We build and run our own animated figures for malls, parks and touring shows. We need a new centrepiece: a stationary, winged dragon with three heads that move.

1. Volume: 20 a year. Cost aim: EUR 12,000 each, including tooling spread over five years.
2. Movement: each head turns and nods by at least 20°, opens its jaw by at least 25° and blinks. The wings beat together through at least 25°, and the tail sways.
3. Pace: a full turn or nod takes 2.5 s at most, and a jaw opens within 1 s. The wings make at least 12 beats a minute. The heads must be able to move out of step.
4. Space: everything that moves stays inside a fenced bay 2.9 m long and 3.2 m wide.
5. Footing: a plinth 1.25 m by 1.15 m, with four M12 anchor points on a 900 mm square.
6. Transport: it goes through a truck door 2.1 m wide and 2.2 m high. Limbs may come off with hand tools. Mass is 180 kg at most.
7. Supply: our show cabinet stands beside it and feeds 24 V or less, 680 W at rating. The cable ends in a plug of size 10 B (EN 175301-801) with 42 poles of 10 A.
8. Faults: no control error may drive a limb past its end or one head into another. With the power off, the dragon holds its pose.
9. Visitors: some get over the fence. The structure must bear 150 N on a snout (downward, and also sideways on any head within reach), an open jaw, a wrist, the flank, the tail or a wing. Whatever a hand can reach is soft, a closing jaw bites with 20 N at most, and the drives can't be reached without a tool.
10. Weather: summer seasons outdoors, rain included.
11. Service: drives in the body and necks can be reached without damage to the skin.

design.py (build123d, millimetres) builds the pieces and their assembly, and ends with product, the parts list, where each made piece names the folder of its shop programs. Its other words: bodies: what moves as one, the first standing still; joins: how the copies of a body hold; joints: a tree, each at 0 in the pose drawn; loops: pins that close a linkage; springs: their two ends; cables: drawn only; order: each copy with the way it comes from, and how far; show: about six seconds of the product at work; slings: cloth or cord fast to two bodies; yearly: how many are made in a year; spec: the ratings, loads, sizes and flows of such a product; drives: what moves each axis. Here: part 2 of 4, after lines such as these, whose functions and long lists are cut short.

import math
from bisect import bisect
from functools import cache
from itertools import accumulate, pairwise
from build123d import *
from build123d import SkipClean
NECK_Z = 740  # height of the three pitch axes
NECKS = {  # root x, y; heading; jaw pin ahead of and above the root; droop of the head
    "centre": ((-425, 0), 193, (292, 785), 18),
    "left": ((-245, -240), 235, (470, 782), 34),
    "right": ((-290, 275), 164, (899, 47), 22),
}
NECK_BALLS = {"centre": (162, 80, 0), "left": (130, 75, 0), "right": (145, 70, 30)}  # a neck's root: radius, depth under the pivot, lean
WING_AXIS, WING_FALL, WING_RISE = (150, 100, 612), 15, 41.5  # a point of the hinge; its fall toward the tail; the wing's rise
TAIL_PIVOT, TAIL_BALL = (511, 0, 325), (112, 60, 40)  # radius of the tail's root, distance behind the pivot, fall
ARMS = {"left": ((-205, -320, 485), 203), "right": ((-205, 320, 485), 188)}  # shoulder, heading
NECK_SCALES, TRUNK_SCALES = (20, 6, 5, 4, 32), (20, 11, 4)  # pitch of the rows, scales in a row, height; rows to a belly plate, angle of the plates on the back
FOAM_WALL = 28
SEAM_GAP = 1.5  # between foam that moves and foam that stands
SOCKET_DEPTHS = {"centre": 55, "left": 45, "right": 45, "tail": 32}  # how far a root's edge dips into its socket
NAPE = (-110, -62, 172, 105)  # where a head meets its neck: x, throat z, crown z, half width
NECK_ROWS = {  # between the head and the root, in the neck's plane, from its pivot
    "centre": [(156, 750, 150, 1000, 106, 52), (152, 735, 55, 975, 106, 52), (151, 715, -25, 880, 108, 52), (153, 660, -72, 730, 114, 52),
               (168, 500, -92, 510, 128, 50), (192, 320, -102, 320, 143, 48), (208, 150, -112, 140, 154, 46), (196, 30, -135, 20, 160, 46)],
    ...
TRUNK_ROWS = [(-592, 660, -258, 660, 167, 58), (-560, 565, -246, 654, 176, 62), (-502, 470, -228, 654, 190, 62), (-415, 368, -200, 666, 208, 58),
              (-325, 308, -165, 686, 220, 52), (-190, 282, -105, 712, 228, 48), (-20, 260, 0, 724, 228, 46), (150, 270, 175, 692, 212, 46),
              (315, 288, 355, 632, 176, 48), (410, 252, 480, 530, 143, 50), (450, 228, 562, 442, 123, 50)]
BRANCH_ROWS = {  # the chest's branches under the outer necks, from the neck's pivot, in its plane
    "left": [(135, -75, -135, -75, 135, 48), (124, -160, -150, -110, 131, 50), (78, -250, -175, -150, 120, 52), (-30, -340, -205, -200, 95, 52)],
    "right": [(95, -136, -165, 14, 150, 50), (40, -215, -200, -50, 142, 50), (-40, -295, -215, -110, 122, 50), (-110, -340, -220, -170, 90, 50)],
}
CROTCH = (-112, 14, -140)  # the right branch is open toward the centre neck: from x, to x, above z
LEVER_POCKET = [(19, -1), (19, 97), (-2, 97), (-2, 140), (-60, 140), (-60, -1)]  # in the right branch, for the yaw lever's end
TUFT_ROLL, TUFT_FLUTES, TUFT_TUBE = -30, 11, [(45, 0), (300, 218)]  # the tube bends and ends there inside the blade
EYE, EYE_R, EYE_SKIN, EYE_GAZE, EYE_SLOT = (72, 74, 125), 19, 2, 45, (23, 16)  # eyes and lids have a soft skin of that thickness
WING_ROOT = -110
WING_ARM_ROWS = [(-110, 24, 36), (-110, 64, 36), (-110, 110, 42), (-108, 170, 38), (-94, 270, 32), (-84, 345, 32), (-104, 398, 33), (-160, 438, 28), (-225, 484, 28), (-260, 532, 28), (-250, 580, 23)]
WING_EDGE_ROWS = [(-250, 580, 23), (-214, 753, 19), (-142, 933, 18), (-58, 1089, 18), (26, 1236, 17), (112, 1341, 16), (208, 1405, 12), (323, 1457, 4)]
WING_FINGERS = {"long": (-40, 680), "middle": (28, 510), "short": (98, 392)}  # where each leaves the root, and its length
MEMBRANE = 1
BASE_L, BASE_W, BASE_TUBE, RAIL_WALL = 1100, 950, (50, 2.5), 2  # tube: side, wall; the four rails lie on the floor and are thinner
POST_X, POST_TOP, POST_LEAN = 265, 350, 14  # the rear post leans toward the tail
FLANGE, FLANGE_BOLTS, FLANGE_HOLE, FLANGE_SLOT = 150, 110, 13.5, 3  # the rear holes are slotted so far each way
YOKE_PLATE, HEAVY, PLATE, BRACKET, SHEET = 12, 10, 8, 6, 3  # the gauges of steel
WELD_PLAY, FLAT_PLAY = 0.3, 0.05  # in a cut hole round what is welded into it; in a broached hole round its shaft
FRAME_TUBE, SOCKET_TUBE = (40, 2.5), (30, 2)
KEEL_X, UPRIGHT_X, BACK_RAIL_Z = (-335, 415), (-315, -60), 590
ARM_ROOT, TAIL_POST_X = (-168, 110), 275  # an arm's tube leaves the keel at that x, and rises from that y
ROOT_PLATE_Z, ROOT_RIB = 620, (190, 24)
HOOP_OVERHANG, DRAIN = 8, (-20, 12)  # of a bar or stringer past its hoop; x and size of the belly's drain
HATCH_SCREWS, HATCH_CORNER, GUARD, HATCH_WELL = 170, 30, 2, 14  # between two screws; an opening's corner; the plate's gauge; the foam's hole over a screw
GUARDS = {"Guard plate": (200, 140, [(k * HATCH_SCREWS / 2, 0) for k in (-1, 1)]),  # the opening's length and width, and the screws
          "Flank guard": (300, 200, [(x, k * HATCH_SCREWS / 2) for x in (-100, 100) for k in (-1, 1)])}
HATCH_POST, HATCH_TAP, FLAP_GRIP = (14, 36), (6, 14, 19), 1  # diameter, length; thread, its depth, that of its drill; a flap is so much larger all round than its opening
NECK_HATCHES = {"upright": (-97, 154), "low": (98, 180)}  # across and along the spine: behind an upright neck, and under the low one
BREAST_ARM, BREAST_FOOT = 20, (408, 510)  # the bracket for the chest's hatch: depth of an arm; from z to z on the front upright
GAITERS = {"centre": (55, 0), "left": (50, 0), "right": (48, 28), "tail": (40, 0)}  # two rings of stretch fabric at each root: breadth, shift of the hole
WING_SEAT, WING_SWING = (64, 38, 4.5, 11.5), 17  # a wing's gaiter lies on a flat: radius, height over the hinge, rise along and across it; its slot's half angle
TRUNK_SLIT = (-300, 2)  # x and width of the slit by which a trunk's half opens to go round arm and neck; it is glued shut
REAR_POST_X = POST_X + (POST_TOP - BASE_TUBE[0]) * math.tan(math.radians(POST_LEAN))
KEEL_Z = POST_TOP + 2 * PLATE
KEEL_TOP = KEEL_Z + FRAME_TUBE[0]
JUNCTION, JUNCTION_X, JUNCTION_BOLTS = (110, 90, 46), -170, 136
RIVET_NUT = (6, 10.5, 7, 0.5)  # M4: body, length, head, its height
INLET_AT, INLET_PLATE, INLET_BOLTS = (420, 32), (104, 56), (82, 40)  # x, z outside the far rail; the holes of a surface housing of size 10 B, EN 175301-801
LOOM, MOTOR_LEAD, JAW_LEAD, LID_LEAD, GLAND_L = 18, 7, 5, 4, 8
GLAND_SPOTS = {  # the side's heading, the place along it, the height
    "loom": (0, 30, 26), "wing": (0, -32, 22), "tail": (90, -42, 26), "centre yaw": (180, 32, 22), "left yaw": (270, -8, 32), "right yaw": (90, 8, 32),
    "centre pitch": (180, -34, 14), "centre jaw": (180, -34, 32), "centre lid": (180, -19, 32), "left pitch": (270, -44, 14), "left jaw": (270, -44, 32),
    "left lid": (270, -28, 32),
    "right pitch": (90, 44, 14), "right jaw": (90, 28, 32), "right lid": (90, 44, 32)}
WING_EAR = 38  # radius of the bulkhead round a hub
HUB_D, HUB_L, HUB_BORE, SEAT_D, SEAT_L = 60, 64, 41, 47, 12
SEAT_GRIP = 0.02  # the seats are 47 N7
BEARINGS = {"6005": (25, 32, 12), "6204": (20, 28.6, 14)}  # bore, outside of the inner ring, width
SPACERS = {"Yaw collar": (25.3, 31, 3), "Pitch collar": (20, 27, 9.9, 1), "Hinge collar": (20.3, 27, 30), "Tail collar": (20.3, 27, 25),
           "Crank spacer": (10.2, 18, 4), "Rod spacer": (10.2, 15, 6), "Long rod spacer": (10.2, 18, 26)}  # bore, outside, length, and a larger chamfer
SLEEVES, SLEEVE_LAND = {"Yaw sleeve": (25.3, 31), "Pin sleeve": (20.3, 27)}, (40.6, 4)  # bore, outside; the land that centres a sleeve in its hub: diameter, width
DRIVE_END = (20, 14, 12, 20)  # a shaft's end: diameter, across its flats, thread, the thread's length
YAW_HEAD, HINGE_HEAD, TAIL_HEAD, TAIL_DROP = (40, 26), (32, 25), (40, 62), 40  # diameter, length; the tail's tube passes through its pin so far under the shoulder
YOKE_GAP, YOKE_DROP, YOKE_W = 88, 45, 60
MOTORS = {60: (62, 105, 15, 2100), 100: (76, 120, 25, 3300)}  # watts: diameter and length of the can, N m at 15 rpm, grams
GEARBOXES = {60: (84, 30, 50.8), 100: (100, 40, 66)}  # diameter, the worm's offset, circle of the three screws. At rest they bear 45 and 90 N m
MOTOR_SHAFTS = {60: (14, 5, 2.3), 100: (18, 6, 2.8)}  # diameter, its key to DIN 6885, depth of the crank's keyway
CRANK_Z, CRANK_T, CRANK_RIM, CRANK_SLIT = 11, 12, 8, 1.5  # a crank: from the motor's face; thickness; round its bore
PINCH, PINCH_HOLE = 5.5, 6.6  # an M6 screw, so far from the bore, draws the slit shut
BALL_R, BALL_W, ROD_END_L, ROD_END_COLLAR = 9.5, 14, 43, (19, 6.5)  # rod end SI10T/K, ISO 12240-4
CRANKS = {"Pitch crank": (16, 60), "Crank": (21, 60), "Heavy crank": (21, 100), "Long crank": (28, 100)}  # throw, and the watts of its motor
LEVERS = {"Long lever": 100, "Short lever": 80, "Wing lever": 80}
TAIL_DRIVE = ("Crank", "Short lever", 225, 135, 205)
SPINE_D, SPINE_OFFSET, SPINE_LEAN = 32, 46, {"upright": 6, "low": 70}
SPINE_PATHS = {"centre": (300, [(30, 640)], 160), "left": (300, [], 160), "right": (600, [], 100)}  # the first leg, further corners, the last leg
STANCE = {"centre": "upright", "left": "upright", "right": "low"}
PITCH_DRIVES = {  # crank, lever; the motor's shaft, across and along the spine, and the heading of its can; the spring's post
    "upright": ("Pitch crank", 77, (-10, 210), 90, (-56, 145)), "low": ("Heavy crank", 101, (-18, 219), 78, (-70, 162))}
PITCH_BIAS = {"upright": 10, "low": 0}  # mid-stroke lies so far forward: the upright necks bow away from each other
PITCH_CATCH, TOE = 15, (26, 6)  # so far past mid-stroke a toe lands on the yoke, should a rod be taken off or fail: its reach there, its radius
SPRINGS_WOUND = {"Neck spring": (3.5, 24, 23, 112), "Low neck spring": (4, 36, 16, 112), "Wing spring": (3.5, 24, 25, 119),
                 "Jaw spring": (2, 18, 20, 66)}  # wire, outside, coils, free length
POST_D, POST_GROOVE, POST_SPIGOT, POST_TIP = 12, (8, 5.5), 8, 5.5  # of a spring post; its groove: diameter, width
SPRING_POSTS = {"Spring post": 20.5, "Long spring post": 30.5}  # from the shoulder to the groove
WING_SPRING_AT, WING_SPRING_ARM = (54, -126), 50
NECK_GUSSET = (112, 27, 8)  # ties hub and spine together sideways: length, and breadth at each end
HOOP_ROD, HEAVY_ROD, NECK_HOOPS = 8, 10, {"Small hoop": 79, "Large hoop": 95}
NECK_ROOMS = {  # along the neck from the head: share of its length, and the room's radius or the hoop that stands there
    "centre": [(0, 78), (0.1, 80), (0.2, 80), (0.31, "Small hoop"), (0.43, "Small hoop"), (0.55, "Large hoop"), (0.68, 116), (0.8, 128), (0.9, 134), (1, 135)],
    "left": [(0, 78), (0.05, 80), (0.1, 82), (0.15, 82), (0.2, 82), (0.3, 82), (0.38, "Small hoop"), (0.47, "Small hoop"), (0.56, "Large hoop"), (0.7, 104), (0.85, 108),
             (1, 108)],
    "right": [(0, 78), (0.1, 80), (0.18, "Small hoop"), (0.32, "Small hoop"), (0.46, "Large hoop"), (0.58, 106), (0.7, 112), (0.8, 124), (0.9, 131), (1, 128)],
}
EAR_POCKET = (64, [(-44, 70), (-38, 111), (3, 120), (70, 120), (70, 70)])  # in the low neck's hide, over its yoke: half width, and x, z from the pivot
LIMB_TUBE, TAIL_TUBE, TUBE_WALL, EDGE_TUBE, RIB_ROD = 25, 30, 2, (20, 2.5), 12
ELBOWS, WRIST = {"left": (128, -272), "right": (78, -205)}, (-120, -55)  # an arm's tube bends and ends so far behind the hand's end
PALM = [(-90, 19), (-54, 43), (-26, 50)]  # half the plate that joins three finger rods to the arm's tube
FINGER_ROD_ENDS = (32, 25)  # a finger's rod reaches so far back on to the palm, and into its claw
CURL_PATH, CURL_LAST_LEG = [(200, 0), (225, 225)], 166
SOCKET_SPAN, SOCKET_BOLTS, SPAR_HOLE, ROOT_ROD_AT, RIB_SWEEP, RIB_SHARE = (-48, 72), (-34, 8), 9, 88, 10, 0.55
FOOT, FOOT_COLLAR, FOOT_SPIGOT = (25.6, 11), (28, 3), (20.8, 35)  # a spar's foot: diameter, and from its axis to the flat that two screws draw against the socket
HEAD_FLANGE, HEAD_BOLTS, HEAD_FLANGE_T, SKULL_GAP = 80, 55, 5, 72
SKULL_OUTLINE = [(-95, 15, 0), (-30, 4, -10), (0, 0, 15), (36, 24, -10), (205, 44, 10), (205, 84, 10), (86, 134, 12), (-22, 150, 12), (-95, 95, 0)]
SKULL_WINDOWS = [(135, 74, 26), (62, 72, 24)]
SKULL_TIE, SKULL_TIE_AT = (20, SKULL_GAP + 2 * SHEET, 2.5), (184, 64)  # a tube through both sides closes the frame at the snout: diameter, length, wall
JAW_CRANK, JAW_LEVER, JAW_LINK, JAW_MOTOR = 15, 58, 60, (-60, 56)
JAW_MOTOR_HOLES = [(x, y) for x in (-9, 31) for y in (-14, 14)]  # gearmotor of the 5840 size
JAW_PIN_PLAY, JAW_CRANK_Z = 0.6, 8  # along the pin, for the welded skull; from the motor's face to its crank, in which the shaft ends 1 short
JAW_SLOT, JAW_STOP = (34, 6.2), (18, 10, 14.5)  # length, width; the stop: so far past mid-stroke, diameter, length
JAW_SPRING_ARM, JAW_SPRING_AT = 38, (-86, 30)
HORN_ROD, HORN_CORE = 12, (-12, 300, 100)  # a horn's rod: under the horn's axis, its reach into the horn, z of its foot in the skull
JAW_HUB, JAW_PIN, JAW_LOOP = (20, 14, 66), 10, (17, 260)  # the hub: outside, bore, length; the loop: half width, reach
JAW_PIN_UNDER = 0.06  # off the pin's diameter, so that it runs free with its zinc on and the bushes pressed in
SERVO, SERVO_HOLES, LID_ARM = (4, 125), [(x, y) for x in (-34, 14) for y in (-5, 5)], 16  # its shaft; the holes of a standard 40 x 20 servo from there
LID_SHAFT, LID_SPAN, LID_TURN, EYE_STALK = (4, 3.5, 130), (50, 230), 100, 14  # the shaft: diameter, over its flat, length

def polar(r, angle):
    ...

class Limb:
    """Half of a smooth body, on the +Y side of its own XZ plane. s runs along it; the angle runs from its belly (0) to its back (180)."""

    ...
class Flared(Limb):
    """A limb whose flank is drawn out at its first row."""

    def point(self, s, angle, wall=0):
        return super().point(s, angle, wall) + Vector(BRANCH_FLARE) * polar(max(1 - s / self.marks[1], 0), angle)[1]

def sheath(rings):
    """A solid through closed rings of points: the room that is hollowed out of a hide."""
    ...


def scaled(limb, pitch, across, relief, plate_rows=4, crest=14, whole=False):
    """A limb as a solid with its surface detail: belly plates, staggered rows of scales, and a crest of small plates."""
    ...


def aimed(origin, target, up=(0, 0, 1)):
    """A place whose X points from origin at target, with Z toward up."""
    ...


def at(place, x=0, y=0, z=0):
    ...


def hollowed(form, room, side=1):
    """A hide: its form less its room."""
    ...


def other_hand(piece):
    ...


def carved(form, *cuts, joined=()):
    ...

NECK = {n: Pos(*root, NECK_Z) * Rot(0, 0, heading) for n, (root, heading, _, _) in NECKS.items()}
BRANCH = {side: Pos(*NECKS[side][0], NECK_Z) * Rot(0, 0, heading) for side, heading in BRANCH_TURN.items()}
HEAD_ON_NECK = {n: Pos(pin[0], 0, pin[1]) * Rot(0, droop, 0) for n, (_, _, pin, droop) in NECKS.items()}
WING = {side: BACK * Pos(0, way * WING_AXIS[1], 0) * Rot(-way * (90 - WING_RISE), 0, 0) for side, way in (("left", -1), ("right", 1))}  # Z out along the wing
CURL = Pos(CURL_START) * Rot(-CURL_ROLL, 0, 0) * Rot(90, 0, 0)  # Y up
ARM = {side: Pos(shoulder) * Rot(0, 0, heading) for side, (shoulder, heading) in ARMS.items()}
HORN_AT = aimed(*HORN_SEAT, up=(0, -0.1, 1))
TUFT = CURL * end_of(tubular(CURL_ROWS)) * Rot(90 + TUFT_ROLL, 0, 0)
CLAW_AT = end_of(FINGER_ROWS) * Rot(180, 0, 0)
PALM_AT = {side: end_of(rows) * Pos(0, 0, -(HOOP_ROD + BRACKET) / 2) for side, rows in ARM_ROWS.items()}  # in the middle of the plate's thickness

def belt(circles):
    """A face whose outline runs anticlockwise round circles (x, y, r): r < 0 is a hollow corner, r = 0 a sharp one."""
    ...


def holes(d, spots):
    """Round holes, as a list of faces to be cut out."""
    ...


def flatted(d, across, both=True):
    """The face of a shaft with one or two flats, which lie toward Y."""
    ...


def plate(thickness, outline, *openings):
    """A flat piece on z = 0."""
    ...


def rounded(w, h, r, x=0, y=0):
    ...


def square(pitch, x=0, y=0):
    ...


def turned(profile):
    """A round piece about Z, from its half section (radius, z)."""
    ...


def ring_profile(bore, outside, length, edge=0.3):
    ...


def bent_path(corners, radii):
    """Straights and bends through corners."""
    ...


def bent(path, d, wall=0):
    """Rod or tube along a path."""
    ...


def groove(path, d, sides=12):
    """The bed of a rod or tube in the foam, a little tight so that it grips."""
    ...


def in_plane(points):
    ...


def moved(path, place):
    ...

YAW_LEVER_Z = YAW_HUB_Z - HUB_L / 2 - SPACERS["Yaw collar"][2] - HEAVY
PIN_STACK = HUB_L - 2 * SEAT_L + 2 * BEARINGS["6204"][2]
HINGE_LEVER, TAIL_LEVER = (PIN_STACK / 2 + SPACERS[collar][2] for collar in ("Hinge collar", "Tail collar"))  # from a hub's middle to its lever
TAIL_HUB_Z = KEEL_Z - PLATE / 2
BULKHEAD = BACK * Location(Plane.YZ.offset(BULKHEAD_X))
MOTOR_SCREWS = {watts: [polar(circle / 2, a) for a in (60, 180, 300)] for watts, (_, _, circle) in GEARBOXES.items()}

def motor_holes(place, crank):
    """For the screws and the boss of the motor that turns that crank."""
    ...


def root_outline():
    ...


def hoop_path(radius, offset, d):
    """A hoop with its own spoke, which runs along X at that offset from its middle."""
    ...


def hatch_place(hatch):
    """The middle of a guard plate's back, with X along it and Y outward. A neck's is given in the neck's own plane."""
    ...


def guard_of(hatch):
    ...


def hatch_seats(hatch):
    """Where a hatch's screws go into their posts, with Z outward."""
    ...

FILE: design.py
def make_breast_bracket():
    """Two arms from the front upright to the posts of the chest's hatch; a hand passes between them. It is drawn in x and z."""
    x, (low, high), arm = UPRIGHT_X[0] - FRAME_TUBE[0] / 2, BREAST_FOOT, BREAST_ARM
    (a, b), (c, d) = ([(p.X, p.Z, 0) for p in (at(seat, k * arm / 2, 0, -HATCH_POST[1]) for k in (-1, 1))] for seat in hatch_seats("chest"))
    return plate(BRACKET, belt([(x, low, 0), (x, high, 0), d, c, (x - 1.5 * arm, high - 1.7 * arm, -arm / 2), (x - 1.5 * arm, low + 1.7 * arm, -arm / 2), b, a]))


INLET_HOLES = [(a * INLET_BOLTS[0] / 2, b * INLET_BOLTS[1] / 2) for a in (-1, 1) for b in (-1, 1)]


def make_inlet_plate():
    return plate(BRACKET, rounded(*INLET_PLATE, 4), holes(5, INLET_HOLES))


def neck_hoop_path(hoop):
    return hoop_path(NECK_HOOPS[hoop], (SPINE_D + HOOP_ROD) / 2, HOOP_ROD)


def make_hoop(path, d):
    return bent(path, d)


def arm_path(arm):
    """From the keel's side up to the shoulder, then to the elbow and the wrist."""
    (x, y), z = ARM_ROOT, KEEL_Z + FRAME_TUBE[0] / 2
    out = math.copysign(1, ARMS[arm][0][1])
    return bent_path([(x, out * FRAME_TUBE[0] / 2, z), (x, out * y, z), *(at(ARM[arm], r, 0, h) for r, h in ((0, 0), ELBOWS[arm])),
                      *(at(ARM[arm] * PALM_AT[arm], behind) for behind in WRIST)], 2 * LIMB_TUBE)


def make_arm_tube(arm):
    return bent(arm_path(arm), LIMB_TUBE, TUBE_WALL)


def palm_outline():
    return [*((x, -y) for x, y in PALM), *PALM[::-1]]


def make_palm():
    """Its fork takes the end of the arm's tube."""
    heel, half = PALM[0][0], (LIMB_TUBE + WELD_PLAY) / 2
    return plate(BRACKET, Face(Wire.make_polygon([*palm_outline(), (heel, half), (WRIST[1], half), (WRIST[1], -half), (heel, -half)])))


def finger_path():
    tip, ahead = CLAW_AT.position, at(CLAW_AT, 1) - CLAW_AT.position
    return bent_path([(-FINGER_ROD_ENDS[0], 0, 0), tip - ahead * (tip.Z / ahead.Z), tip + ahead * FINGER_ROD_ENDS[1]], 60)


# ======== Pivots and linkages
def hub_profile():
    r, seat, bore = HUB_D / 2, (SEAT_D - SEAT_GRIP) / 2, HUB_BORE / 2
    end = [(bore, SEAT_L), (seat, SEAT_L), (seat, 0.6), (seat + 0.6, 0), (r - 1, 0), (r, 1)]
    return [*end, *((a, HUB_L - z) for a, z in end[::-1])]


def make_hub():
    return turned(hub_profile())


def make_spacer(spacer):
    return turned(ring_profile(*SPACERS[spacer]))


def sleeve_profile(sleeve):
    (bore, outside), (land, width), length = SLEEVES[sleeve], SLEEVE_LAND, HUB_L - 2 * SEAT_L
    ring = ring_profile(bore, outside, length, 0.5)
    return [*ring[:3], *((d / 2, (length + k * width) / 2) for d, k in ((outside, -1), (land, -1), (land, 1), (outside, 1))), *ring[3:]]


def make_sleeve(sleeve):
    return turned(sleeve_profile(sleeve))


def shaft_profile(head, shoulder, journal, reach):
    """A shaft from its shoulder at z = 0: the head below, then the journal, the lever's seat at reach, and the thread."""
    (d, length), (seat, _, thread, run) = head, DRIVE_END
    step_down = [(journal / 2, reach - 1.5), (journal / 2 - 0.5, reach - 1), (seat / 2, reach - 1)] if journal > seat else []
    top = reach + HEAVY - 0.5
    return [(0, -length), (d / 2 - 1, -length), (d / 2, 1 - length), (d / 2, -4), (shoulder / 2, -2), (shoulder / 2, 0), (journal / 2, 0), *step_down,
            (seat / 2, top - 0.5), (seat / 2 - 0.5, top),
            (thread / 2 - 1.25, top), (thread / 2 - 1.25, top + 3), (thread / 2, top + 3), (thread / 2, top + run - 1.25), (thread / 2 - 1.25, top + run), (0, top + run)]


SHAFTS = {"Yaw shaft": (YAW_HEAD, SLEEVES["Yaw sleeve"][1], BEARINGS["6005"][0], HUB_L + SPACERS["Yaw collar"][2]),
          "Hinge pin": (HINGE_HEAD, SLEEVES["Pin sleeve"][1], BEARINGS["6204"][0], PIN_STACK / 2 + HINGE_LEVER),
          "Tail pin": (TAIL_HEAD, SLEEVES["Pin sleeve"][1], BEARINGS["6204"][0], PIN_STACK / 2 + TAIL_LEVER)}
TAIL_BORE = TAIL_TUBE + 0.5
TAIL_BORE_Z = (TAIL_BORE - TAIL_TUBE) / 2 - TAIL_DROP  # the tube lies on the bore's floor


def make_shaft(shaft):
    reach, (seat, across, _, _) = SHAFTS[shaft][3], DRIVE_END
    with BuildPart() as piece:
        add(turned(shaft_profile(*SHAFTS[shaft])))
        with Locations(*((0, way * (across + seat) / 2, reach - 1) for way in (-1, 1))):
            Box(2 * seat, seat, 2 * HEAVY, align=(Align.CENTER, Align.CENTER, Align.MIN), mode=Mode.SUBTRACT)
        if shaft == "Tail pin":
            with Locations(Pos(0, 0, TAIL_BORE_Z) * Rot(0, 0, -TAIL_DRIVE[2]) * Rot(0, 90, 0)):
                Cylinder(TAIL_BORE / 2, 2 * TAIL_HEAD[0], mode=Mode.SUBTRACT)
    return piece.part


def make_lever(lever):
    length, (seat, across, _, _) = LEVERS[lever], DRIVE_END
    return plate(HEAVY, belt([(0, 0, 20), (length, 0, 13)]), flatted(seat + FLAT_PLAY, across + FLAT_PLAY), holes(10, [(length, 0)]),
                 *holes(POST_SPIGOT + 0.2, [(WING_SPRING_ARM, 0)] * (lever == "Wing lever")))


def crank_blank(crank):
    """A crank's plate, with its bore and the hole for its pin."""
    throw, watts = CRANKS[crank]
    d = MOTOR_SHAFTS[watts][0]
    half, heel = d / 2 + CRANK_RIM, d / 2 + PINCH + 6.5
    outline = belt([(throw, 0, 11), (2, half - 6, 6), (2 - heel, half - 2, 2), (2 - heel, 2 - half, 2), (2, 6 - half, 6)])
    return plate(CRANK_T, outline, holes(d, [(0, 0)]), holes(10, [(throw, 0)]))


def pinch_seat(crank):
    """Where the screw across a crank's slit bears."""
    d = MOTOR_SHAFTS[CRANKS[crank][1]][0]
    return Pos(-d / 2 - PINCH, d / 2 + CRANK_RIM, CRANK_T / 2) * Rot(-90, 0, 0)


def make_crank(crank):
    """Keyed to its shaft, and clamped on it."""
    d, key, depth = MOTOR_SHAFTS[CRANKS[crank][1]]
    with BuildPart() as piece:
        add(crank_blank(crank))
        Box(key, d / 2 + depth, CRANK_T, align=(Align.CENTER, Align.MIN, Align.MIN), mode=Mode.SUBTRACT)
        Box(2 * d, CRANK_SLIT, CRANK_T, align=(Align.MAX, Align.CENTER, Align.MIN), mode=Mode.SUBTRACT)
        with Locations(pinch_seat(crank)):
            Cylinder(PINCH_HOLE / 2, d / 2 + CRANK_RIM, align=DOWN, mode=Mode.SUBTRACT)
            Cylinder(3, d + 2 * CRANK_RIM, align=DOWN, mode=Mode.SUBTRACT)
    return piece.part


def pitch_anchor(stance):
    """Where the pitch rod and the spring take hold of the yoke: above the pivot, and on an upright neck behind it."""
    crank, lever, motor, _, _ = PITCH_DRIVES[stance]
    reach = math.sqrt(lever ** 2 - CRANKS[crank][0] ** 2)
    behind = math.degrees(math.atan2(-motor[0], motor[1]) + math.acos(reach / math.hypot(*motor)))
    return polar(lever, 90 - SPINE_LEAN[stance] - PITCH_BIAS[stance] + behind)


def make_yoke_base():
    return plate(YOKE_PLATE, rounded(YOKE_W + 8, YOKE_GAP + 2 * PLATE + 10, 5))


def make_cheek(stance, hole):
    """One side of a yoke, with that hole for the rod's bolt or the spring's post."""
    anchor = pitch_anchor(stance)
    outline = belt([(-YOKE_W / 2, -YOKE_DROP, 0), (YOKE_W / 2, -YOKE_DROP, 0), (0, 0, YOKE_W / 2 - 2), (*anchor, 14)])
    return plate(PLATE, outline, holes(BEARINGS["6204"][0], [(0, 0)]), holes(hole, [anchor]))


def make_neck_plate(stance):
    """It carries the pitch motor, and on an upright neck the posts of the hatch."""
    crank, _, motor, can, post = PITCH_DRIVES[stance]
    edge, top = SPINE_OFFSET - SPINE_D / 2, motor[1] + GEARBOXES[CRANKS[crank][1]][0] / 2
    toe = Vector(TOE[0], TOE[1] - YOKE_DROP).rotate(Axis.Z, SPINE_LEAN[stance] + PITCH_BIAS[stance] + PITCH_CATCH)
    if stance == "upright":
        x, middle = NECK_HATCHES[stance]
        back = [(x + HATCH_POST[1], middle + k * (HATCH_SCREWS + HATCH_POST[0]) / 2, 0) for k in (1, -1)]
        back[1:1] = [(back[0][0], post[1] + 20, 0), (*post, 13), (back[0][0], post[1] - 20, 0)]
    else:
        back = [(motor[0] - 24, top - 16, 16), (*post, 13)]
    outline = belt([(0, 0, 40), (toe.X, toe.Y, TOE[1]), (edge, 42, 0), (edge, top, 0), *back])
    return plate(BRACKET, outline, holes(HUB_D + WELD_PLAY, [(0, 0)]), motor_holes(Pos(*motor) * Rot(0, 0, can), crank), holes(POST_SPIGOT + 0.2, [post]),
                 holes(48, [(-14, 78), (-14, 138)]))


def make_neck_gusset():
    length, root, tip = NECK_GUSSET
    return plate(BRACKET, belt([(0, 0, 0), (length, 0, 0), (length, tip, 0), (0, root, 0)]))


NAPE_Z = (NAPE[1] + NAPE[2]) / 2


def spine_path(neck):
    lean, head = Rot(0, SPINE_LEAN[STANCE[neck]], 0), HEAD_ON_NECK[neck]
    knee, more, lead_in = SPINE_PATHS[neck]
    corners = [at(lean, SPINE_OFFSET, 0, 46), at(lean, SPINE_OFFSET, 0, knee), *in_plane(more), at(head, NAPE[0] - lead_in, 0, NAPE_Z), at(head, NAPE[0], 0, NAPE_Z)]
    return bent_path(corners, 2.5 * SPINE_D)


def make_spine(neck):
    return bent(spine_path(neck), SPINE_D, TUBE_WALL)


def spring_post_profile(post):
    r, floor, half, middle, spigot = POST_D / 2, POST_GROOVE[0] / 2, POST_GROOVE[1] / 2, SPRING_POSTS[post], POST_SPIGOT / 2
    return [(0, -5), (spigot - 0.5, -5), (spigot, -4.5), (spigot, 0), (r, 0), (r, middle - half), (floor, middle - half), (floor, middle + half), (r, middle + half),
            (r, middle + POST_TIP - 0.5), (r - 0.5, middle + POST_TIP), (0, middle + POST_TIP)]


def make_spring_post(post):
    return turned(spring_post_profile(post))


def make_spring(piece):
    wire, outside, _, _ = SPRINGS_WOUND[piece]
    with BuildPart() as spring:
        with BuildSketch():
            Circle(outside / 2)
            Circle(outside / 2 - wire, mode=Mode.SUBTRACT)
        extrude(amount=SPRING_LENGTHS[piece])
        with BuildSketch(Plane.XZ):
            with Locations((0, 0), (0, SPRING_LENGTHS[piece])):
                SlotOverall(2 * (POST_D + wire), POST_D + 0.5, rotation=90)
        extrude(amount=outside, both=True, mode=Mode.SUBTRACT)
    return spring.part


# ======== Wings and tail
SPAR = [(WING_ROOT, SOCKET_SPAN[1] + FOOT_COLLAR[1]), (WING_ROOT, 170), (-76, 384), (-222, 481)]


def spar_path():
    return bent_path(in_plane(SPAR), 2 * LIMB_TUBE)


def make_spar():
    return bent(spar_path(), LIMB_TUBE, TUBE_WALL)


def foot_profile():
    (low, mouth), r, (collar, t), (spigot, length) = SOCKET_SPAN, FOOT[0] / 2, FOOT_COLLAR, FOOT_SPIGOT
    top = mouth + t + length
    return [(0, low), (r - 2, low), (r, low + 2), (r, mouth), (collar / 2, mouth), (collar / 2, mouth + t), (spigot / 2, mouth + t), (spigot / 2, top - 1),
            (spigot / 2 - 1, top), (0, top)]


def make_spar_foot():
    """Welded into the spar; its collar stops on the socket's mouth."""
    d, flat = FOOT
    with BuildPart() as foot:
        add(turned(foot_profile()))
        with Locations((-flat, 0, SOCKET_SPAN[1])):
            Box(d, d, 2 * (SOCKET_SPAN[1] - SOCKET_SPAN[0]), align=(Align.MAX, Align.CENTER, Align.MAX), mode=Mode.SUBTRACT)
        with Locations(*(Pos(0, 0, z) * Rot(0, 90, 0) for z in SOCKET_BOLTS)):
            Cylinder(4, 2 * d, mode=Mode.SUBTRACT)
    return foot.part


def edge_path():
    """The leading edge's tube starts inside the spar, against its wall."""
    a, b = in_plane(SPAR[-2:])
    ahead = (b - a).normalized()
    b += ahead.cross(Vector(0, 0.9 * ((LIMB_TUBE - EDGE_TUBE[0]) / 2 - TUBE_WALL), 0))
    return bent_path([b - ahead * 60, b + ahead * 56, *in_plane(WING_EDGE_ROWS[1:3] + WING_EDGE_ROWS[4:-2])], [40, *[150] * 3])


def make_edge_tube():
    return bent(edge_path(), *EDGE_TUBE)


def make_rod(d, length, wall=0):
    with BuildPart() as rod:
        with BuildSketch():
            Circle(d / 2)
            if wall:
                Circle(d / 2 - wall, mode=Mode.SUBTRACT)
        extrude(amount=length)
    return rod.part


ROOT_ROD_L = WING_FINGERS["short"][0] + 12 - WING_ROOT - LIMB_TUBE / 2
RIB_START = RIB_ROD / 2 * (1 + math.sin(math.radians(RIB_SWEEP))) / math.cos(math.radians(RIB_SWEEP))


def rib_length(finger):
    return 10 * round(RIB_SHARE * WING_FINGERS[finger][1] / 10)


def tail_path():
    z = TAIL_HUB_Z - PIN_STACK / 2 - TAIL_DROP
    return bent_path([(TAIL_PIVOT[0] - 24, 0, z), (TAIL_PIVOT[0] + 56, 0, z), at(CURL, -90), *(at(CURL, x, 0, y) for x, y in CURL_PATH), at(TUFT, -CURL_LAST_LEG),
                      *(at(TUFT, x, 0, y) for x, y in TUFT_TUBE)], [60, 60, *[105] * 4])


def make_tail_tube():
    return bent(tail_path(), TAIL_TUBE, TUBE_WALL)


# ======== Inside a head
def make_neck_flange():
    return plate(HEAD_FLANGE_T, rounded(HEAD_FLANGE, HEAD_FLANGE, 10), holes(9, square(HEAD_BOLTS)), holes(20, [(0, 0)]))


def make_skull_back():
    return plate(HEAVY, rounded(HEAD_FLANGE + 6, HEAD_FLANGE + 6, 4), holes(8, square(HEAD_BOLTS)), holes(44, [(0, 0)]))


JAW_LEVER_TIP = 8
JAW_STOP_AT = tuple(Vector(JAW_LEVER_TIP + JAW_STOP[1] / 2, JAW_LEVER + 1.5).rotate(Axis.Z, -JAW_STOP[0]))[:2]


def horn_path():
    """Up the inside of the skull's left side, and out along the horn."""
    under, reach, foot = HORN_CORE
    root, tip = at(HORN_AT, 0, 0, under), at(HORN_AT, reach, 0, under)
    corner = root + (tip - root) * (((SKULL_GAP - HORN_ROD) / 2 - root.Y) / (tip.Y - root.Y))
    return bent_path([(corner.X, corner.Y, foot), corner, tip], 2 * HORN_ROD)


def horn_rod_path():
    """In its own plane, so that it serves both sides."""
    return moved(horn_path(), HORN_ROD_AT.inverse())


HORN_ROD_AT = aimed(horn_path()[0] @ 0, horn_path()[0] @ 1, up=horn_path()[-1] % 0)


def make_horn_rod():
    return bent(horn_rod_path(), HORN_ROD)


def make_skull_side(side):
    """The left side carries the eyelid servo and the jaw's spring, the right one the jaw's motor and stop."""
    x, z = SERVO
    if side == "left":
        dx, dz = polar(LID_ARM, sum(LID_SPAN) / 2)
        mount = [rounded(40.6, 20.6, 0.5, x - 10, z), belt([(x, z, 7), (x + dx, z + dz, 5.5)]), *holes(3, [(x + a, z + b) for a, b in SERVO_HOLES]),
                 *holes(60, [(-49, 56)]), *holes(POST_SPIGOT + 0.2, [JAW_SPRING_AT])]
    else:
        mount = holes(4.5, [(JAW_MOTOR[0] + a, JAW_MOTOR[1] + b) for a, b in JAW_MOTOR_HOLES]) + holes(10, [JAW_MOTOR]) + holes(48, [(x - 4, z - 2)])
        mount += holes(JAW_STOP[1] + WELD_PLAY, [JAW_STOP_AT])
    return plate(SHEET, belt(SKULL_OUTLINE), holes(JAW_PIN, [(0, 0)]), holes(8, [EYE[::2]]), holes(4.2, [(EYE[0], EYE[2] - EYE_STALK)]), mount,
                 holes(SKULL_TIE[0] + WELD_PLAY, [SKULL_TIE_AT]), *(holes(2 * r, [(a, b)]) for a, b, r in SKULL_WINDOWS))


def make_jaw_hub():
    return turned(ring_profile(JAW_HUB[1], JAW_HUB[0], JAW_HUB[2], 0.5))


BUSHES = {"Jaw bush": (JAW_PIN + 0.03, JAW_HUB[1] + 0.04, 12, 18, 2.5),
          "Lid bush": (LID_SHAFT[0] + 0.2, 8.06, 5, 11, 1.5)}  # bore, outside, length; the flange's diameter and thickness


def bush_profile(bush):
    bore, d, length, flange, t = BUSHES[bush]
    return [(bore / 2, -t), (flange / 2, -t), (flange / 2, 0), (d / 2, 0), (d / 2, length - 0.5), (d / 2 - 0.5, length), (bore / 2, length)]


def make_bush(bush):
    return turned(bush_profile(bush))


def jaw_pin_profile():
    r, grip = (JAW_PIN - JAW_PIN_UNDER) / 2, SKULL_GAP + 2 * SHEET + JAW_PIN_PLAY
    return [(0, -3), (7, -3), (7.5, -2.5), (7.5, 0), (r, 0), (r, grip), (4, grip), (4, grip + 1.05), (r, grip + 1.05), (r, grip + 3), (r - 0.8, grip + 3.8),
            (0, grip + 3.8)]  # groove for a DIN 6799 8 clip


def make_jaw_pin():
    return turned(jaw_pin_profile())


def jaw_loop_path():
    """Both ends curl round the jaw's hub."""
    (half, reach), r = JAW_LOOP, (JAW_HUB[0] + HEAVY_ROD) / 2
    a, b = Vector(reach - half, -half, -r), Vector(reach - half, half, -r)
    return [*bent_path([(-r, -half, 12), (-r, -half, -r), a], r), Edge.make_three_point_arc(a, (reach, 0, -r), b), *bent_path([b, (-r, half, -r), (-r, half, 12)], r)]


def make_jaw_lever():
    return plate(PLATE, belt([(0, 0, 16), (JAW_LEVER, 0, JAW_LEVER_TIP)]), holes(JAW_HUB[0] + WELD_PLAY, [(0, 0)]), holes(5, [(JAW_LEVER, 0)]),
                 holes(POST_SPIGOT + 0.2, [(JAW_SPRING_ARM, 0)]))


def make_jaw_crank():
    with BuildPart() as crank:
        add(plate(PLATE, rounded(JAW_CRANK + 18, 20, 7, JAW_CRANK / 2 - 1), flatted(8.3, 7.3, both=False), holes(5, [(JAW_CRANK, 0)])))
        with Locations(Pos(0, 10, PLATE / 2) * Rot(90, 0, 0)):
            Cylinder(2, 16, mode=Mode.SUBTRACT)  # M4 set screw on the shaft's flat
    return crank.part


LINKS = {"Jaw link": (JAW_LINK, 6.03, SHEET), "Lid link": (EYE[0] - SERVO[0], 4.1, 2)}  # length, holes, thickness


def make_lid_link():
    length, hole, thickness = LINKS["Lid link"]
    return plate(thickness, belt([(0, 0, hole + 0.5), (length, 0, hole + 0.5)]), holes(hole, [(0, 0), (length, 0)]))


def make_jaw_link():
    """The lever's pin lies against the near end of the slot."""
    (length, hole, thickness), (travel, width) = LINKS["Jaw link"], JAW_SLOT
    near = length + (width - hole) / 2
    return plate(thickness, belt([(0, 0, hole + 0.5), (near + travel, 0, hole + 0.5)]), holes(hole, [(0, 0)]), belt([(near, 0, width / 2), (near + travel, 0, width / 2)]))


def make_lid_lever():
    return plate(SHEET, belt([(0, 0, 6), (0, LID_ARM, 4.5)]), flatted(LID_SHAFT[0] + 0.2, LID_SHAFT[1] + 0.2, both=False), holes(3, [(0, LID_ARM)]))


def eye_ball(r):
    """A ball with a straight waist, so that the eye's skin slips on from outside."""
    with BuildPart() as ball:
        Sphere(r)
        Cylinder(r - EYE_SKIN, 3 * r, mode=Mode.INTERSECT)
    return ball.part


def make_eye():
    """About the lid shaft, which is Z and points outward. Its stalk stands on the skull's side."""
    foot, core = SKULL_GAP / 2 + SHEET - EYE[1], EYE_R - EYE_SKIN
    with BuildPart() as eye:
        add(eye_ball(core))
        split(bisect_by=Plane.XY.offset(2 - core))
        with Locations((0, -EYE_STALK, foot)):
            Cylinder(6.5, -foot - 8, align=(Align.CENTER, Align.CENTER, Align.MIN))
            Cylinder(2, SHEET, align=(Align.CENTER, Align.CENTER, Align.MAX))
        with Locations((0, 0, LID_SHAFT[2] / 2 - EYE[1] + 1)):
            Cylinder(LID_SHAFT[0] / 2 + 0.2, EYE_R, align=(Align.CENTER, Align.CENTER, Align.MAX), mode=Mode.SUBTRACT)
    return eye.part


def make_eye_skin():
    """It ends just above the eye's stalk."""
    with BuildPart() as skin:
        Sphere(EYE_R)
        split(bisect_by=Plane.XY.offset(-7))
        add(eye_ball(EYE_R - EYE_SKIN + 0.1), mode=Mode.SUBTRACT)
    return skin.part


def make_eyelid():
    """A slice of a shell about Z, symmetric about Y, with a hub on the lid shaft."""
    span, foot = LID_SPAN[1] - LID_SPAN[0], SKULL_GAP / 2 + SHEET + BUSHES["Lid bush"][4] + 0.3 - EYE[1]
    with BuildPart() as lid:
        with BuildSketch(Plane.XZ.rotated((0, 0, 90 - span / 2))):
            Circle(EYE_R + 3)
            Circle(EYE_R + 0.6, mode=Mode.SUBTRACT)
            Rectangle(EYE_R + 4, 3 * EYE_R, align=(Align.MIN, Align.CENTER), mode=Mode.INTERSECT)
            Rectangle(3, 3 * EYE_R, mode=Mode.SUBTRACT)
        revolve(axis=Axis.Z, revolution_arc=span)
        Box(3 * EYE_R, 2 * EYE_SKIN, 3 * EYE_R, mode=Mode.SUBTRACT)  # its edge stands back behind the skin's
        with Locations((0, 0, foot)):
            Cylinder(7, -foot - EYE_R + 0.4, align=(Align.CENTER, Align.CENTER, Align.MIN))
        with BuildSketch(Plane.XY.offset(foot)):
            add(flatted(LID_SHAFT[0] + 0.2, LID_SHAFT[1] + 0.2, both=False))
        extrude(amount=EYE_R, mode=Mode.SUBTRACT)
    return lid.part


def make_lid_skin():
    """It lies on the lid's shell, reaches past its edge, and leaves its hub free."""
    core = EYE_R + 3.1
    with BuildPart() as skin:
        with BuildSketch():
            Circle(EYE_R + 3 + EYE_SKIN)
            Circle(core, mode=Mode.SUBTRACT)
            Rectangle(2 * EYE_R, 2 * EYE_R, align=(Align.MIN, Align.MIN), mode=Mode.INTERSECT)
        revolve(axis=Axis.Y)
        with Locations((0, 0, -EYE_R)):
            Cylinder(7.1, EYE_R, mode=Mode.SUBTRACT)
    return skin.part


# ======== Bought parts
DOWN, UP = (Align.CENTER, Align.CENTER, Align.MAX), (Align.CENTER, Align.CENTER, Align.MIN)
SCREW_HEADS = {"ISO4762": {3: (5.5, 3, 2.5), 5: (8.5, 5, 4), 6: (10, 6, 5), 8: (13, 8, 6)}, "ISO7380": {4: (7.6, 2.2, 2.5), 6: (10.5, 3.3, 4)},
               "ISO4017": {4: (7, 2.8), 8: (13, 5.3), 10: (16, 6.4), 12: (18, 7.5)}}
NUTS = {"ISO4035 M10": (16, 5, 0), "ISO7040 M12": (18, 10.8, 3.6), "ISO7040 M16": (24, 14.8, 4.8)}
SHOULDER_SCREWS = {"Pitch pin": (20, 100, 16, 27, 30, 14, 10), "Jaw link screw": (6, 4, 5, 8, 10, 4.5, 3),
                   "Lid link screw": (4, 3, 3, 4, 7, 3, 2)}  # shoulder, its length, thread, its length, head, its height, key


def hexagon(across, height, z=0):
    return Solid.extrude(Face(Wire.make_polygon([(*polar(across / math.sqrt(3), 60 * k), z) for k in range(6)])), (0, 0, height))


def make_screw(standard, d, length):
    head, height, *key = SCREW_HEADS[standard][d]
    with BuildPart() as screw:
        Cylinder(d / 2, length, align=DOWN)
        if standard == "ISO4017":
            add(hexagon(head, height))
        else:
            Cone(head / 2, 0.3 * head, height, align=UP) if standard == "ISO7380" else Cylinder(head / 2, height, align=UP)
            add(hexagon(key[0], height, 0.45 * height), mode=Mode.SUBTRACT)
    return screw.part


def make_shoulder_screw(screw):
    shoulder, grip, d, run, head, height, key = SHOULDER_SCREWS[screw]
    with BuildPart() as piece:
        Cylinder(head / 2, height, align=UP)
        Cylinder(shoulder / 2 - 0.015, grip, align=DOWN)
        chamfer(piece.edges().sort_by(Axis.Z)[0], shoulder / 20)
        Cylinder(d / 2, grip + run, align=DOWN)
        chamfer(piece.edges().sort_by(Axis.Z)[0], d / 10)
        add(hexagon(key, height, 0.45 * height), mode=Mode.SUBTRACT)
    return piece.part


def make_nut(nut):
    across, height, collar = NUTS[nut]
    with BuildPart() as piece:
        add(hexagon(across, height))
        if collar:
            Cylinder(0.45 * across, height + collar, align=UP)
        Cylinder(int(nut.split("M")[1]) / 2, 60, mode=Mode.SUBTRACT)
    return piece.part


def make_ring(bore, outside, width):
    """A washer, or one ring of a bearing."""
    return turned([(bore / 2, 0), (outside / 2, 0), (outside / 2, width), (bore / 2, width)])


def make_bearing_ring(size, outer=False):
    bore, inner, width = BEARINGS[size]
    return make_ring(inner + 0.2, SEAT_D, width) if outer else make_ring(bore, inner, width)


def make_stud(d, length, key=0):
    """Threaded rod, or a set screw."""
    with BuildPart() as stud:
        Cylinder(d / 2, length, align=DOWN)
        if key:
            add(hexagon(key, 2, -2), mode=Mode.SUBTRACT)
    return stud.part


def make_rivet_nut():
    body, length, head, height = RIVET_NUT
    return turned([(2, height - length), (body / 2, height - length), (body / 2, 0), (head / 2, 0), (head / 2, height), (2, height)])


def make_clip():
    return plate(1, Face(Wire.make_circle(8)), holes(8, [(0, 0)]), rounded(10, 7, 0.1, 6))


def motor_socket(watts):
    """The keyed socket on a gearmotor's cover, with the way that it faces as its Z."""
    return Pos(-GEARBOXES[watts][0] / 2 - 8, 0, -MOTORS[watts][0] / 2 - 6) * Rot(0, -90, 0)


def make_gearmotor(watts):
    """Its shaft is Z, and its three bosses end at z = 0."""
    (can, length, _, _), (box, offset, _), d = MOTORS[watts], GEARBOXES[watts], MOTOR_SHAFTS[watts][0]
    worm = Plane((0, offset, -can / 2 - 3), z_dir=(1, 0, 0))
    with BuildPart() as case:
        with Locations((0, 0, -8)):
            Cylinder(box / 2, can / 2 + 14, align=DOWN)
        with Locations(*MOTOR_SCREWS[watts]):
            Cylinder(7, 8, align=DOWN)
        Cylinder(d / 2 + 5, 16)
        with Locations(worm.offset(-30)):
            Cylinder(17, 85, align=UP)
        with Locations(worm.offset(55)):
            Cylinder(can / 2, length - 8, align=UP)
            Cylinder(12, length, align=UP)
        with Locations(motor_socket(watts)):
            Box(16, 22, 14, align=DOWN)
        with Locations(*MOTOR_SCREWS[watts]):
            Cylinder(3, 14, align=DOWN, mode=Mode.SUBTRACT)
        Cylinder(d / 2 + 1.55, 60, mode=Mode.SUBTRACT)
    return case.part


def make_gearmotor_shaft(watts):
    """With its key; the crank stops on its shoulder."""
    (d, key, depth), seat = MOTOR_SHAFTS[watts], CRANK_T - 0.5
    with BuildPart() as shaft:
        with Locations((0, 0, CRANK_Z)):
            Cylinder(d / 2 + 1.5, CRANK_Z + 30, align=DOWN)
            Cylinder(d / 2 - 0.01, seat, align=UP)
            chamfer(shaft.edges().sort_by(Axis.Z)[-1], 0.5)
            Box(key - 0.02, d / 2 + depth - 0.3, seat - 0.5, align=(Align.CENTER, Align.MIN, Align.MIN))
    return shaft.part


def make_rod_end():
    """The housing of an SI10T/K rod end; its shank points along X."""
    with BuildPart() as housing:
        Cylinder(14, 10.5)
        with Locations(Plane.YZ.offset(13)):
            Cylinder(7.5, ROD_END_L - 13, align=UP)
        with Locations(Plane.YZ.offset(ROD_END_L)):
            Cylinder(ROD_END_COLLAR[0] / 2, ROD_END_COLLAR[1], align=DOWN)
            Cylinder(5, 20, align=DOWN, mode=Mode.SUBTRACT)
        Sphere(BALL_R + 0.04, mode=Mode.SUBTRACT)
    return housing.part


def make_rod_end_ball():
    with BuildPart() as ball:
        Sphere(BALL_R)
        Box(20, 20, BALL_W, mode=Mode.INTERSECT)
        Cylinder(5, 20, mode=Mode.SUBTRACT)
    return ball.part


JAW_SOCKET, SERVO_LEAD = Pos(-28, 0, -17) * Rot(0, -90, 0), Pos(-30, 0, -22) * Rot(0, -90, 0)


def make_jaw_motor():
    with BuildPart() as case:
        with Locations((13, 0, 0)):
            Box(58, 40, 34, align=DOWN)
        with Locations(Plane((42, 0, -17), z_dir=(1, 0, 0))):
            Cylinder(15.5, 57, align=UP)
        with Locations(JAW_SOCKET):
            Box(12, 14, 16, align=DOWN)
        with Locations(*JAW_MOTOR_HOLES):
            Cylinder(2, 10, align=DOWN, mode=Mode.SUBTRACT)
        Cylinder(4.05, 20, align=DOWN, mode=Mode.SUBTRACT)
    return case.part


def make_d_shaft(d, over_flat, z0, z1):
    with BuildPart() as shaft:
        with BuildSketch(Plane.XY.offset(z0)):
            add(flatted(d, over_flat, both=False))
        extrude(amount=z1 - z0)
    return shaft.part


def make_servo():
    """Its shaft is Z, and its lugs bear on z = 0."""
    with BuildPart() as case:
        with Locations((-10, 0, -10)):
            Box(40, 20, 38)
        with Locations((-10, 0, 0)):
            Box(55, 19, 2.5, align=DOWN)
        with Locations(*SERVO_HOLES):
            Cylinder(1.7, 10, mode=Mode.SUBTRACT)
        Cylinder(3.05, 20, mode=Mode.SUBTRACT)
    return case.part


def make_servo_horn():
    with BuildPart() as horn:
        with Locations((0, 0, -10)):
            Cylinder(3, 22, align=UP)
        with BuildSketch(Plane.XY.offset(11)):
            add(belt([(0, 0, 6), (LID_ARM, 0, 4)]))
            add(holes(3, [(LID_ARM, 0)]), mode=Mode.SUBTRACT)
        extrude(amount=SHEET)
    return horn.part


def gland(side, along, height):
    """The mouth of a moulded outlet on the junction box's side of that heading."""
    return Rot(0, 0, side) * Pos(JUNCTION[side % 180 != 0] / 2 + GLAND_L, along, height) * Rot(0, 90, 0)


INLET_HOUSING, INLET_FOOT, INLET_GLAND = (72, 43, 54), (94, 52, 5), Pos(66, 0, 26) * Rot(0, 90, 0)
GLANDS = {lead: gland(*spot) for lead, spot in GLAND_SPOTS.items()}


def make_junction_box():
    length, width, height = JUNCTION
    with BuildPart() as box:
        Box(length, width, height, align=UP)
        fillet(box.edges().filter_by(Axis.Z), 6)
        Box(JUNCTION_BOLTS + 14, 24, 3, align=UP)
        for lead, gland in GLANDS.items():
            with Locations(gland):
                Cylinder(LOOM / 2 + 3 if lead == "loom" else 6, GLAND_L + 1, align=DOWN)
        with GridLocations(JUNCTION_BOLTS, 0, 2, 1):
            Cylinder(2.25, 10, mode=Mode.SUBTRACT)
    return box.part


def make_inlet():
    """A surface housing of size 10 B with its insert and an M25 gland; the plug comes from +Z."""
    with BuildPart() as inlet:
        Box(*INLET_HOUSING, align=UP)
        fillet(inlet.edges().filter_by(Axis.Z), 4)
        Box(*INLET_FOOT, align=UP)
        with Locations(*INLET_HOLES):
            Cylinder(2.75, 20, mode=Mode.SUBTRACT)
        with Locations(INLET_GLAND):
            Cylinder(15, 32, align=DOWN)
        with Locations((0, 0, INLET_HOUSING[2])):
            Box(64, 34, 16, align=DOWN, mode=Mode.SUBTRACT)
    return inlet.part


# ======== Hides: soft foam. Each gives its outer form and the room inside it, which the moulds use too.
def ball_row(radius, depth, lean):
    """The row where a limb ends on the ball round its pivot."""
    (c, s) = polar(1, lean)
    return -depth * s + radius * c, -depth * c - radius * s, -depth * s - radius * c, -depth * c + radius * s, radius, 50


@cache
def neck_limb(neck):
    x, throat, crown, half = NAPE
    a, b = at(HEAD_ON_NECK[neck], x, 0, throat), at(HEAD_ON_NECK[neck], x, 0, crown)
    return Limb([(a.X, a.Z, b.X, b.Z, half, 52), *NECK_ROWS[neck], ball_row(*NECK_BALLS[neck])])


@cache
def neck_foam(neck):
    limb, rings = neck_limb(neck), []
    for share, size in NECK_ROOMS[neck]:
        a, b = (limb.point(share * limb.length, angle) for angle in (0, 180))
        across, radius = (a - b).normalized(), NECK_HOOPS[size] + HOOP_ROD / 2 if size in NECK_HOOPS else size
        past = across.cross(Vector(0, 3, 0)) * {0: 1, 1: -1}.get(share, 0)
        rings.append([(a + b) / 2 + past + across * c + Vector(0, s, 0) for c, s in (polar(radius, 18 * k + 9) for k in range(20))])
    half, outline = EAR_POCKET
    pocket = sheath([[Vector(x, k * half, z) for x, z in outline] for k in (-1, 1)])
    return scaled(limb, *NECK_SCALES), [sheath(rings), flap_cut(neck), *[pocket] * (STANCE[neck] == "low")]


@cache
def make_neck_hide(neck, side=1):
    return hollowed(*neck_foam(neck)) if side > 0 else other_hand(make_neck_hide(neck))


def root_of(limb):
    """The place of a limb's pivot, with Z square to the seam at its root; the seam's radius, and its depth under the pivot."""
    if limb == "tail":
        return Pos(TAIL_PIVOT) * Rot(0, TAIL_BALL[2] - 90, 0), *TAIL_BALL[:2]
    return NECK[limb] * Rot(0, NECK_BALLS[limb][2], 0), *NECK_BALLS[limb][:2]


def ball(limb):
    """The socket in which a limb's root turns: a band of the ball round its pivot."""
    (turn, radius, depth), dip = root_of(limb), SOCKET_DEPTHS[limb]
    r = math.hypot(radius, depth) + SEAM_GAP
    levels = [-depth + 45, -depth + 20, -depth - 3, *(-depth - dip * k / math.ceil(dip / 25) for k in range(1, math.ceil(dip / 25) + 1))]
    return sheath([[at(turn, *polar(math.sqrt(r * r - z * z), 11.25 * (k + 0.5)), z) for k in range(32)] for z in levels])

def make_gaiter(limb):
    radius, (breadth, shift) = root_of(limb)[1], GAITERS[limb]
    return plate(MEMBRANE, Face(Wire.make_circle(radius + 2)), holes(2 * (radius - breadth), [(shift, 0)]))


def wing_seat(side):
    """The flat on the back that a wing's gaiter lies on."""
    _, height, along, across = WING_SEAT
    return WING[side] * Pos(WING_ROOT, 0, height) * Rot(across if side == "right" else -across, -along, 0)


def make_wing_gaiter():
    return plate(MEMBRANE, Face(Wire.make_circle(WING_SEAT[0] - 1)), holes(2 * WING_ARM_ROWS[0][2], [(0, 0)]))


@cache
def trunk_limb():
    x, _, z = TAIL_PIVOT
    x0, z0, x1, z1, *rest = ball_row(TAIL_BALL[0] - 1, TAIL_BALL[1], TAIL_BALL[2] - 90)
    return Limb([*TRUNK_ROWS, (x + x1, z + z1, x + x0, z + z0, *rest)])


@cache
def trunk_form():
    return scaled(trunk_limb(), *TRUNK_SCALES)


def branch_room(side):
    rings = Limb(BRANCH_ROWS[side]).room(FOAM_WALL - 3, 5)
    return BRANCH[side] * sheath([[p + Vector(0, 0, 3) for p in rings[0]], *rings[1:]])


def root_room():
    return Solid.extrude(Pos(0, 0, ROOT_PLATE_Z - 0.5) * root_outline(), (0, 0, HEAVY + 1))


@cache
def trunk_foam(side):
    rings, out = trunk_limb().room(FOAM_WALL, 18), math.copysign(1, NECKS[side][0][1])
    form = trunk_form() if side == "right" else trunk_form().mirror(Plane.XZ)
    tail = Vector(*polar(3, -TAIL_BALL[2])).rotate(Axis.X, 90)
    room = sheath([[p + Vector(0, 0, 3) for p in rings[0]], *rings[1:-1], [p + tail for p in rings[-1]]])
    rim = [polar(WING_ARM_ROWS[0][2] + 2 * SEAM_GAP, 18 * k + 9) for k in range(20)]
    slot = WING[side] * sheath([[Vector(WING_ROOT + c, s + math.copysign(polar(z, WING_SWING)[1], s), z) for c, s in rim] for z in (0, 70)])
    flat = wing_seat(side) * sheath([[Vector(*polar(WING_SEAT[0] + z, 15 * k), z) for k in range(24)] for z in (0, 24)])
    ear = lambda r: [(0, -r), *((WING_AXIS[1] + c, s) for c, s in (polar(r, a) for a in range(-90, 91, 20))), (0, r)]
    hinge_room = BULKHEAD * sheath([[Vector(x * out, y, z) for x, y in ear(r)]
                                    for r, z in ((HUB_D / 2 + 1, -HUB_L / 2), (WING_EAR + 1, -1), (WING_EAR + 1, HINGE_LEVER + 36))])
    x, width = TRUNK_SLIT
    arm = arm_path(side)[2] @ 0.4
    slits = [Pos(x, out * 150, 0) * block(width, 200, ROOT_PLATE_Z + HEAVY / 2, NECK_Z), Pos(arm.X, arm.Y, arm.Z) * block(width, 120, 0, 60)]
    posts = [Pos(k * POST_X, 0, BASE_TUBE[0]) * Rot(0, lean, 0) * Pos(-cable / 2, 0, 0) * block(BASE_TUBE[0] + 2 + cable, BASE_TUBE[0] + 2, 150, POST_TOP - 40)
             for k, lean, cable in ((-1, 0, 0), (1, POST_LEAN, 3 * LOOM))]
    flanges = [Pos(x, 0, 0) * block(FLANGE, FLANGE, POST_TOP - 9, KEEL_TOP) for x in (-POST_X, REAR_POST_X)]
    form = carved(form, ball(side), branch_room(side), groove(arm_path(side)[2:3], LIMB_TUBE + 1), slot)
    form = carved(carved(form, flat), *slits, *[flap_cut("flank")] * (side == "right"))
    return form, [room, ball("centre"), hinge_room, root_room(), *posts, *flanges, flap_cut("chest"), Pos(DRAIN[0], 0, 0) * block(DRAIN[1], DRAIN[1], 0, POST_TOP)]


@cache
def branch_foam(side, half):
    """Half of the chest's branch under an outer neck; it is cut to lie on the trunk."""
    home, form = BRANCH[side].inverse(), scaled((Flared if (side, half) == ("right", "rear") else Limb)(BRANCH_ROWS[side]), 20, 6, 4)
    form = form if (side == "left") == (half == "rear") else form.mirror(Plane.XZ)
    trunk = home * sheath(trunk_limb().room(-2, 18))
    room = [home * cut for cut in (branch_room(side), ball(side), groove(arm_path(side)[2:3], LIMB_TUBE + 1))]
    if side == "right" and half != "rear":
        back, front, z = CROTCH
        room.append(Pos(0, 0, YAW_LEVER_Z - 30 - NECK_Z) * plate(HEAVY + 32, Face(Wire.make_polygon(LEVER_POCKET))))
        form = carved(form, Pos(back + 200 if half == "back" else front - 200, 0, 0) * block(400, 400, z - 300 * (half == "back"), 100), trunk)
        return form, room
    if side == "right":
        turn, radius, depth = root_of(side)
        form = carved(form, home * turn * block(3 * radius, 3 * radius, -depth, 0))
    return (carved(form, trunk), room) if half == "front" else (form, [*room, trunk])


def make_branch_hide(side, half):
    return hollowed(*branch_foam(side, half))


def block(length, width, z0, z1):
    return Solid.make_box(length, width, z1 - z0, Plane((-length / 2, -width / 2, z0)))


def flap_cut(hatch, grow=0, back=-40):
    length, width, _ = GUARDS[guard_of(hatch)]
    return hatch_place(hatch) * Solid.extrude(Plane.XZ.offset(-back) * rounded(length + grow, width + grow, HATCH_CORNER), (0, 130, 0))


@cache
def flap_form(hatch):
    """The patch of hide over a hatch. Its flat back, at y = 0, is glued to the guard plate."""
    whole = scaled(neck_limb(hatch), *NECK_SCALES, whole=True) if hatch in NECKS else scaled(trunk_limb(), *TRUNK_SCALES, whole=True)
    home = (hatch_place(hatch) * Pos(0, GUARD, 0)).inverse()
    with SkipClean():
        patch = (home * whole & home * flap_cut(hatch, 2 * FLAP_GRIP, GUARD)).solids()[0]
    return carved(patch, *(home * seat * Solid.make_cylinder(HATCH_WELL / 2, 90) for seat in hatch_seats(hatch)))


def make_flap(hatch):
    return hollowed(flap_form(hatch), [])


def make_trunk_hide(side):
    return hollowed(*trunk_foam(side))
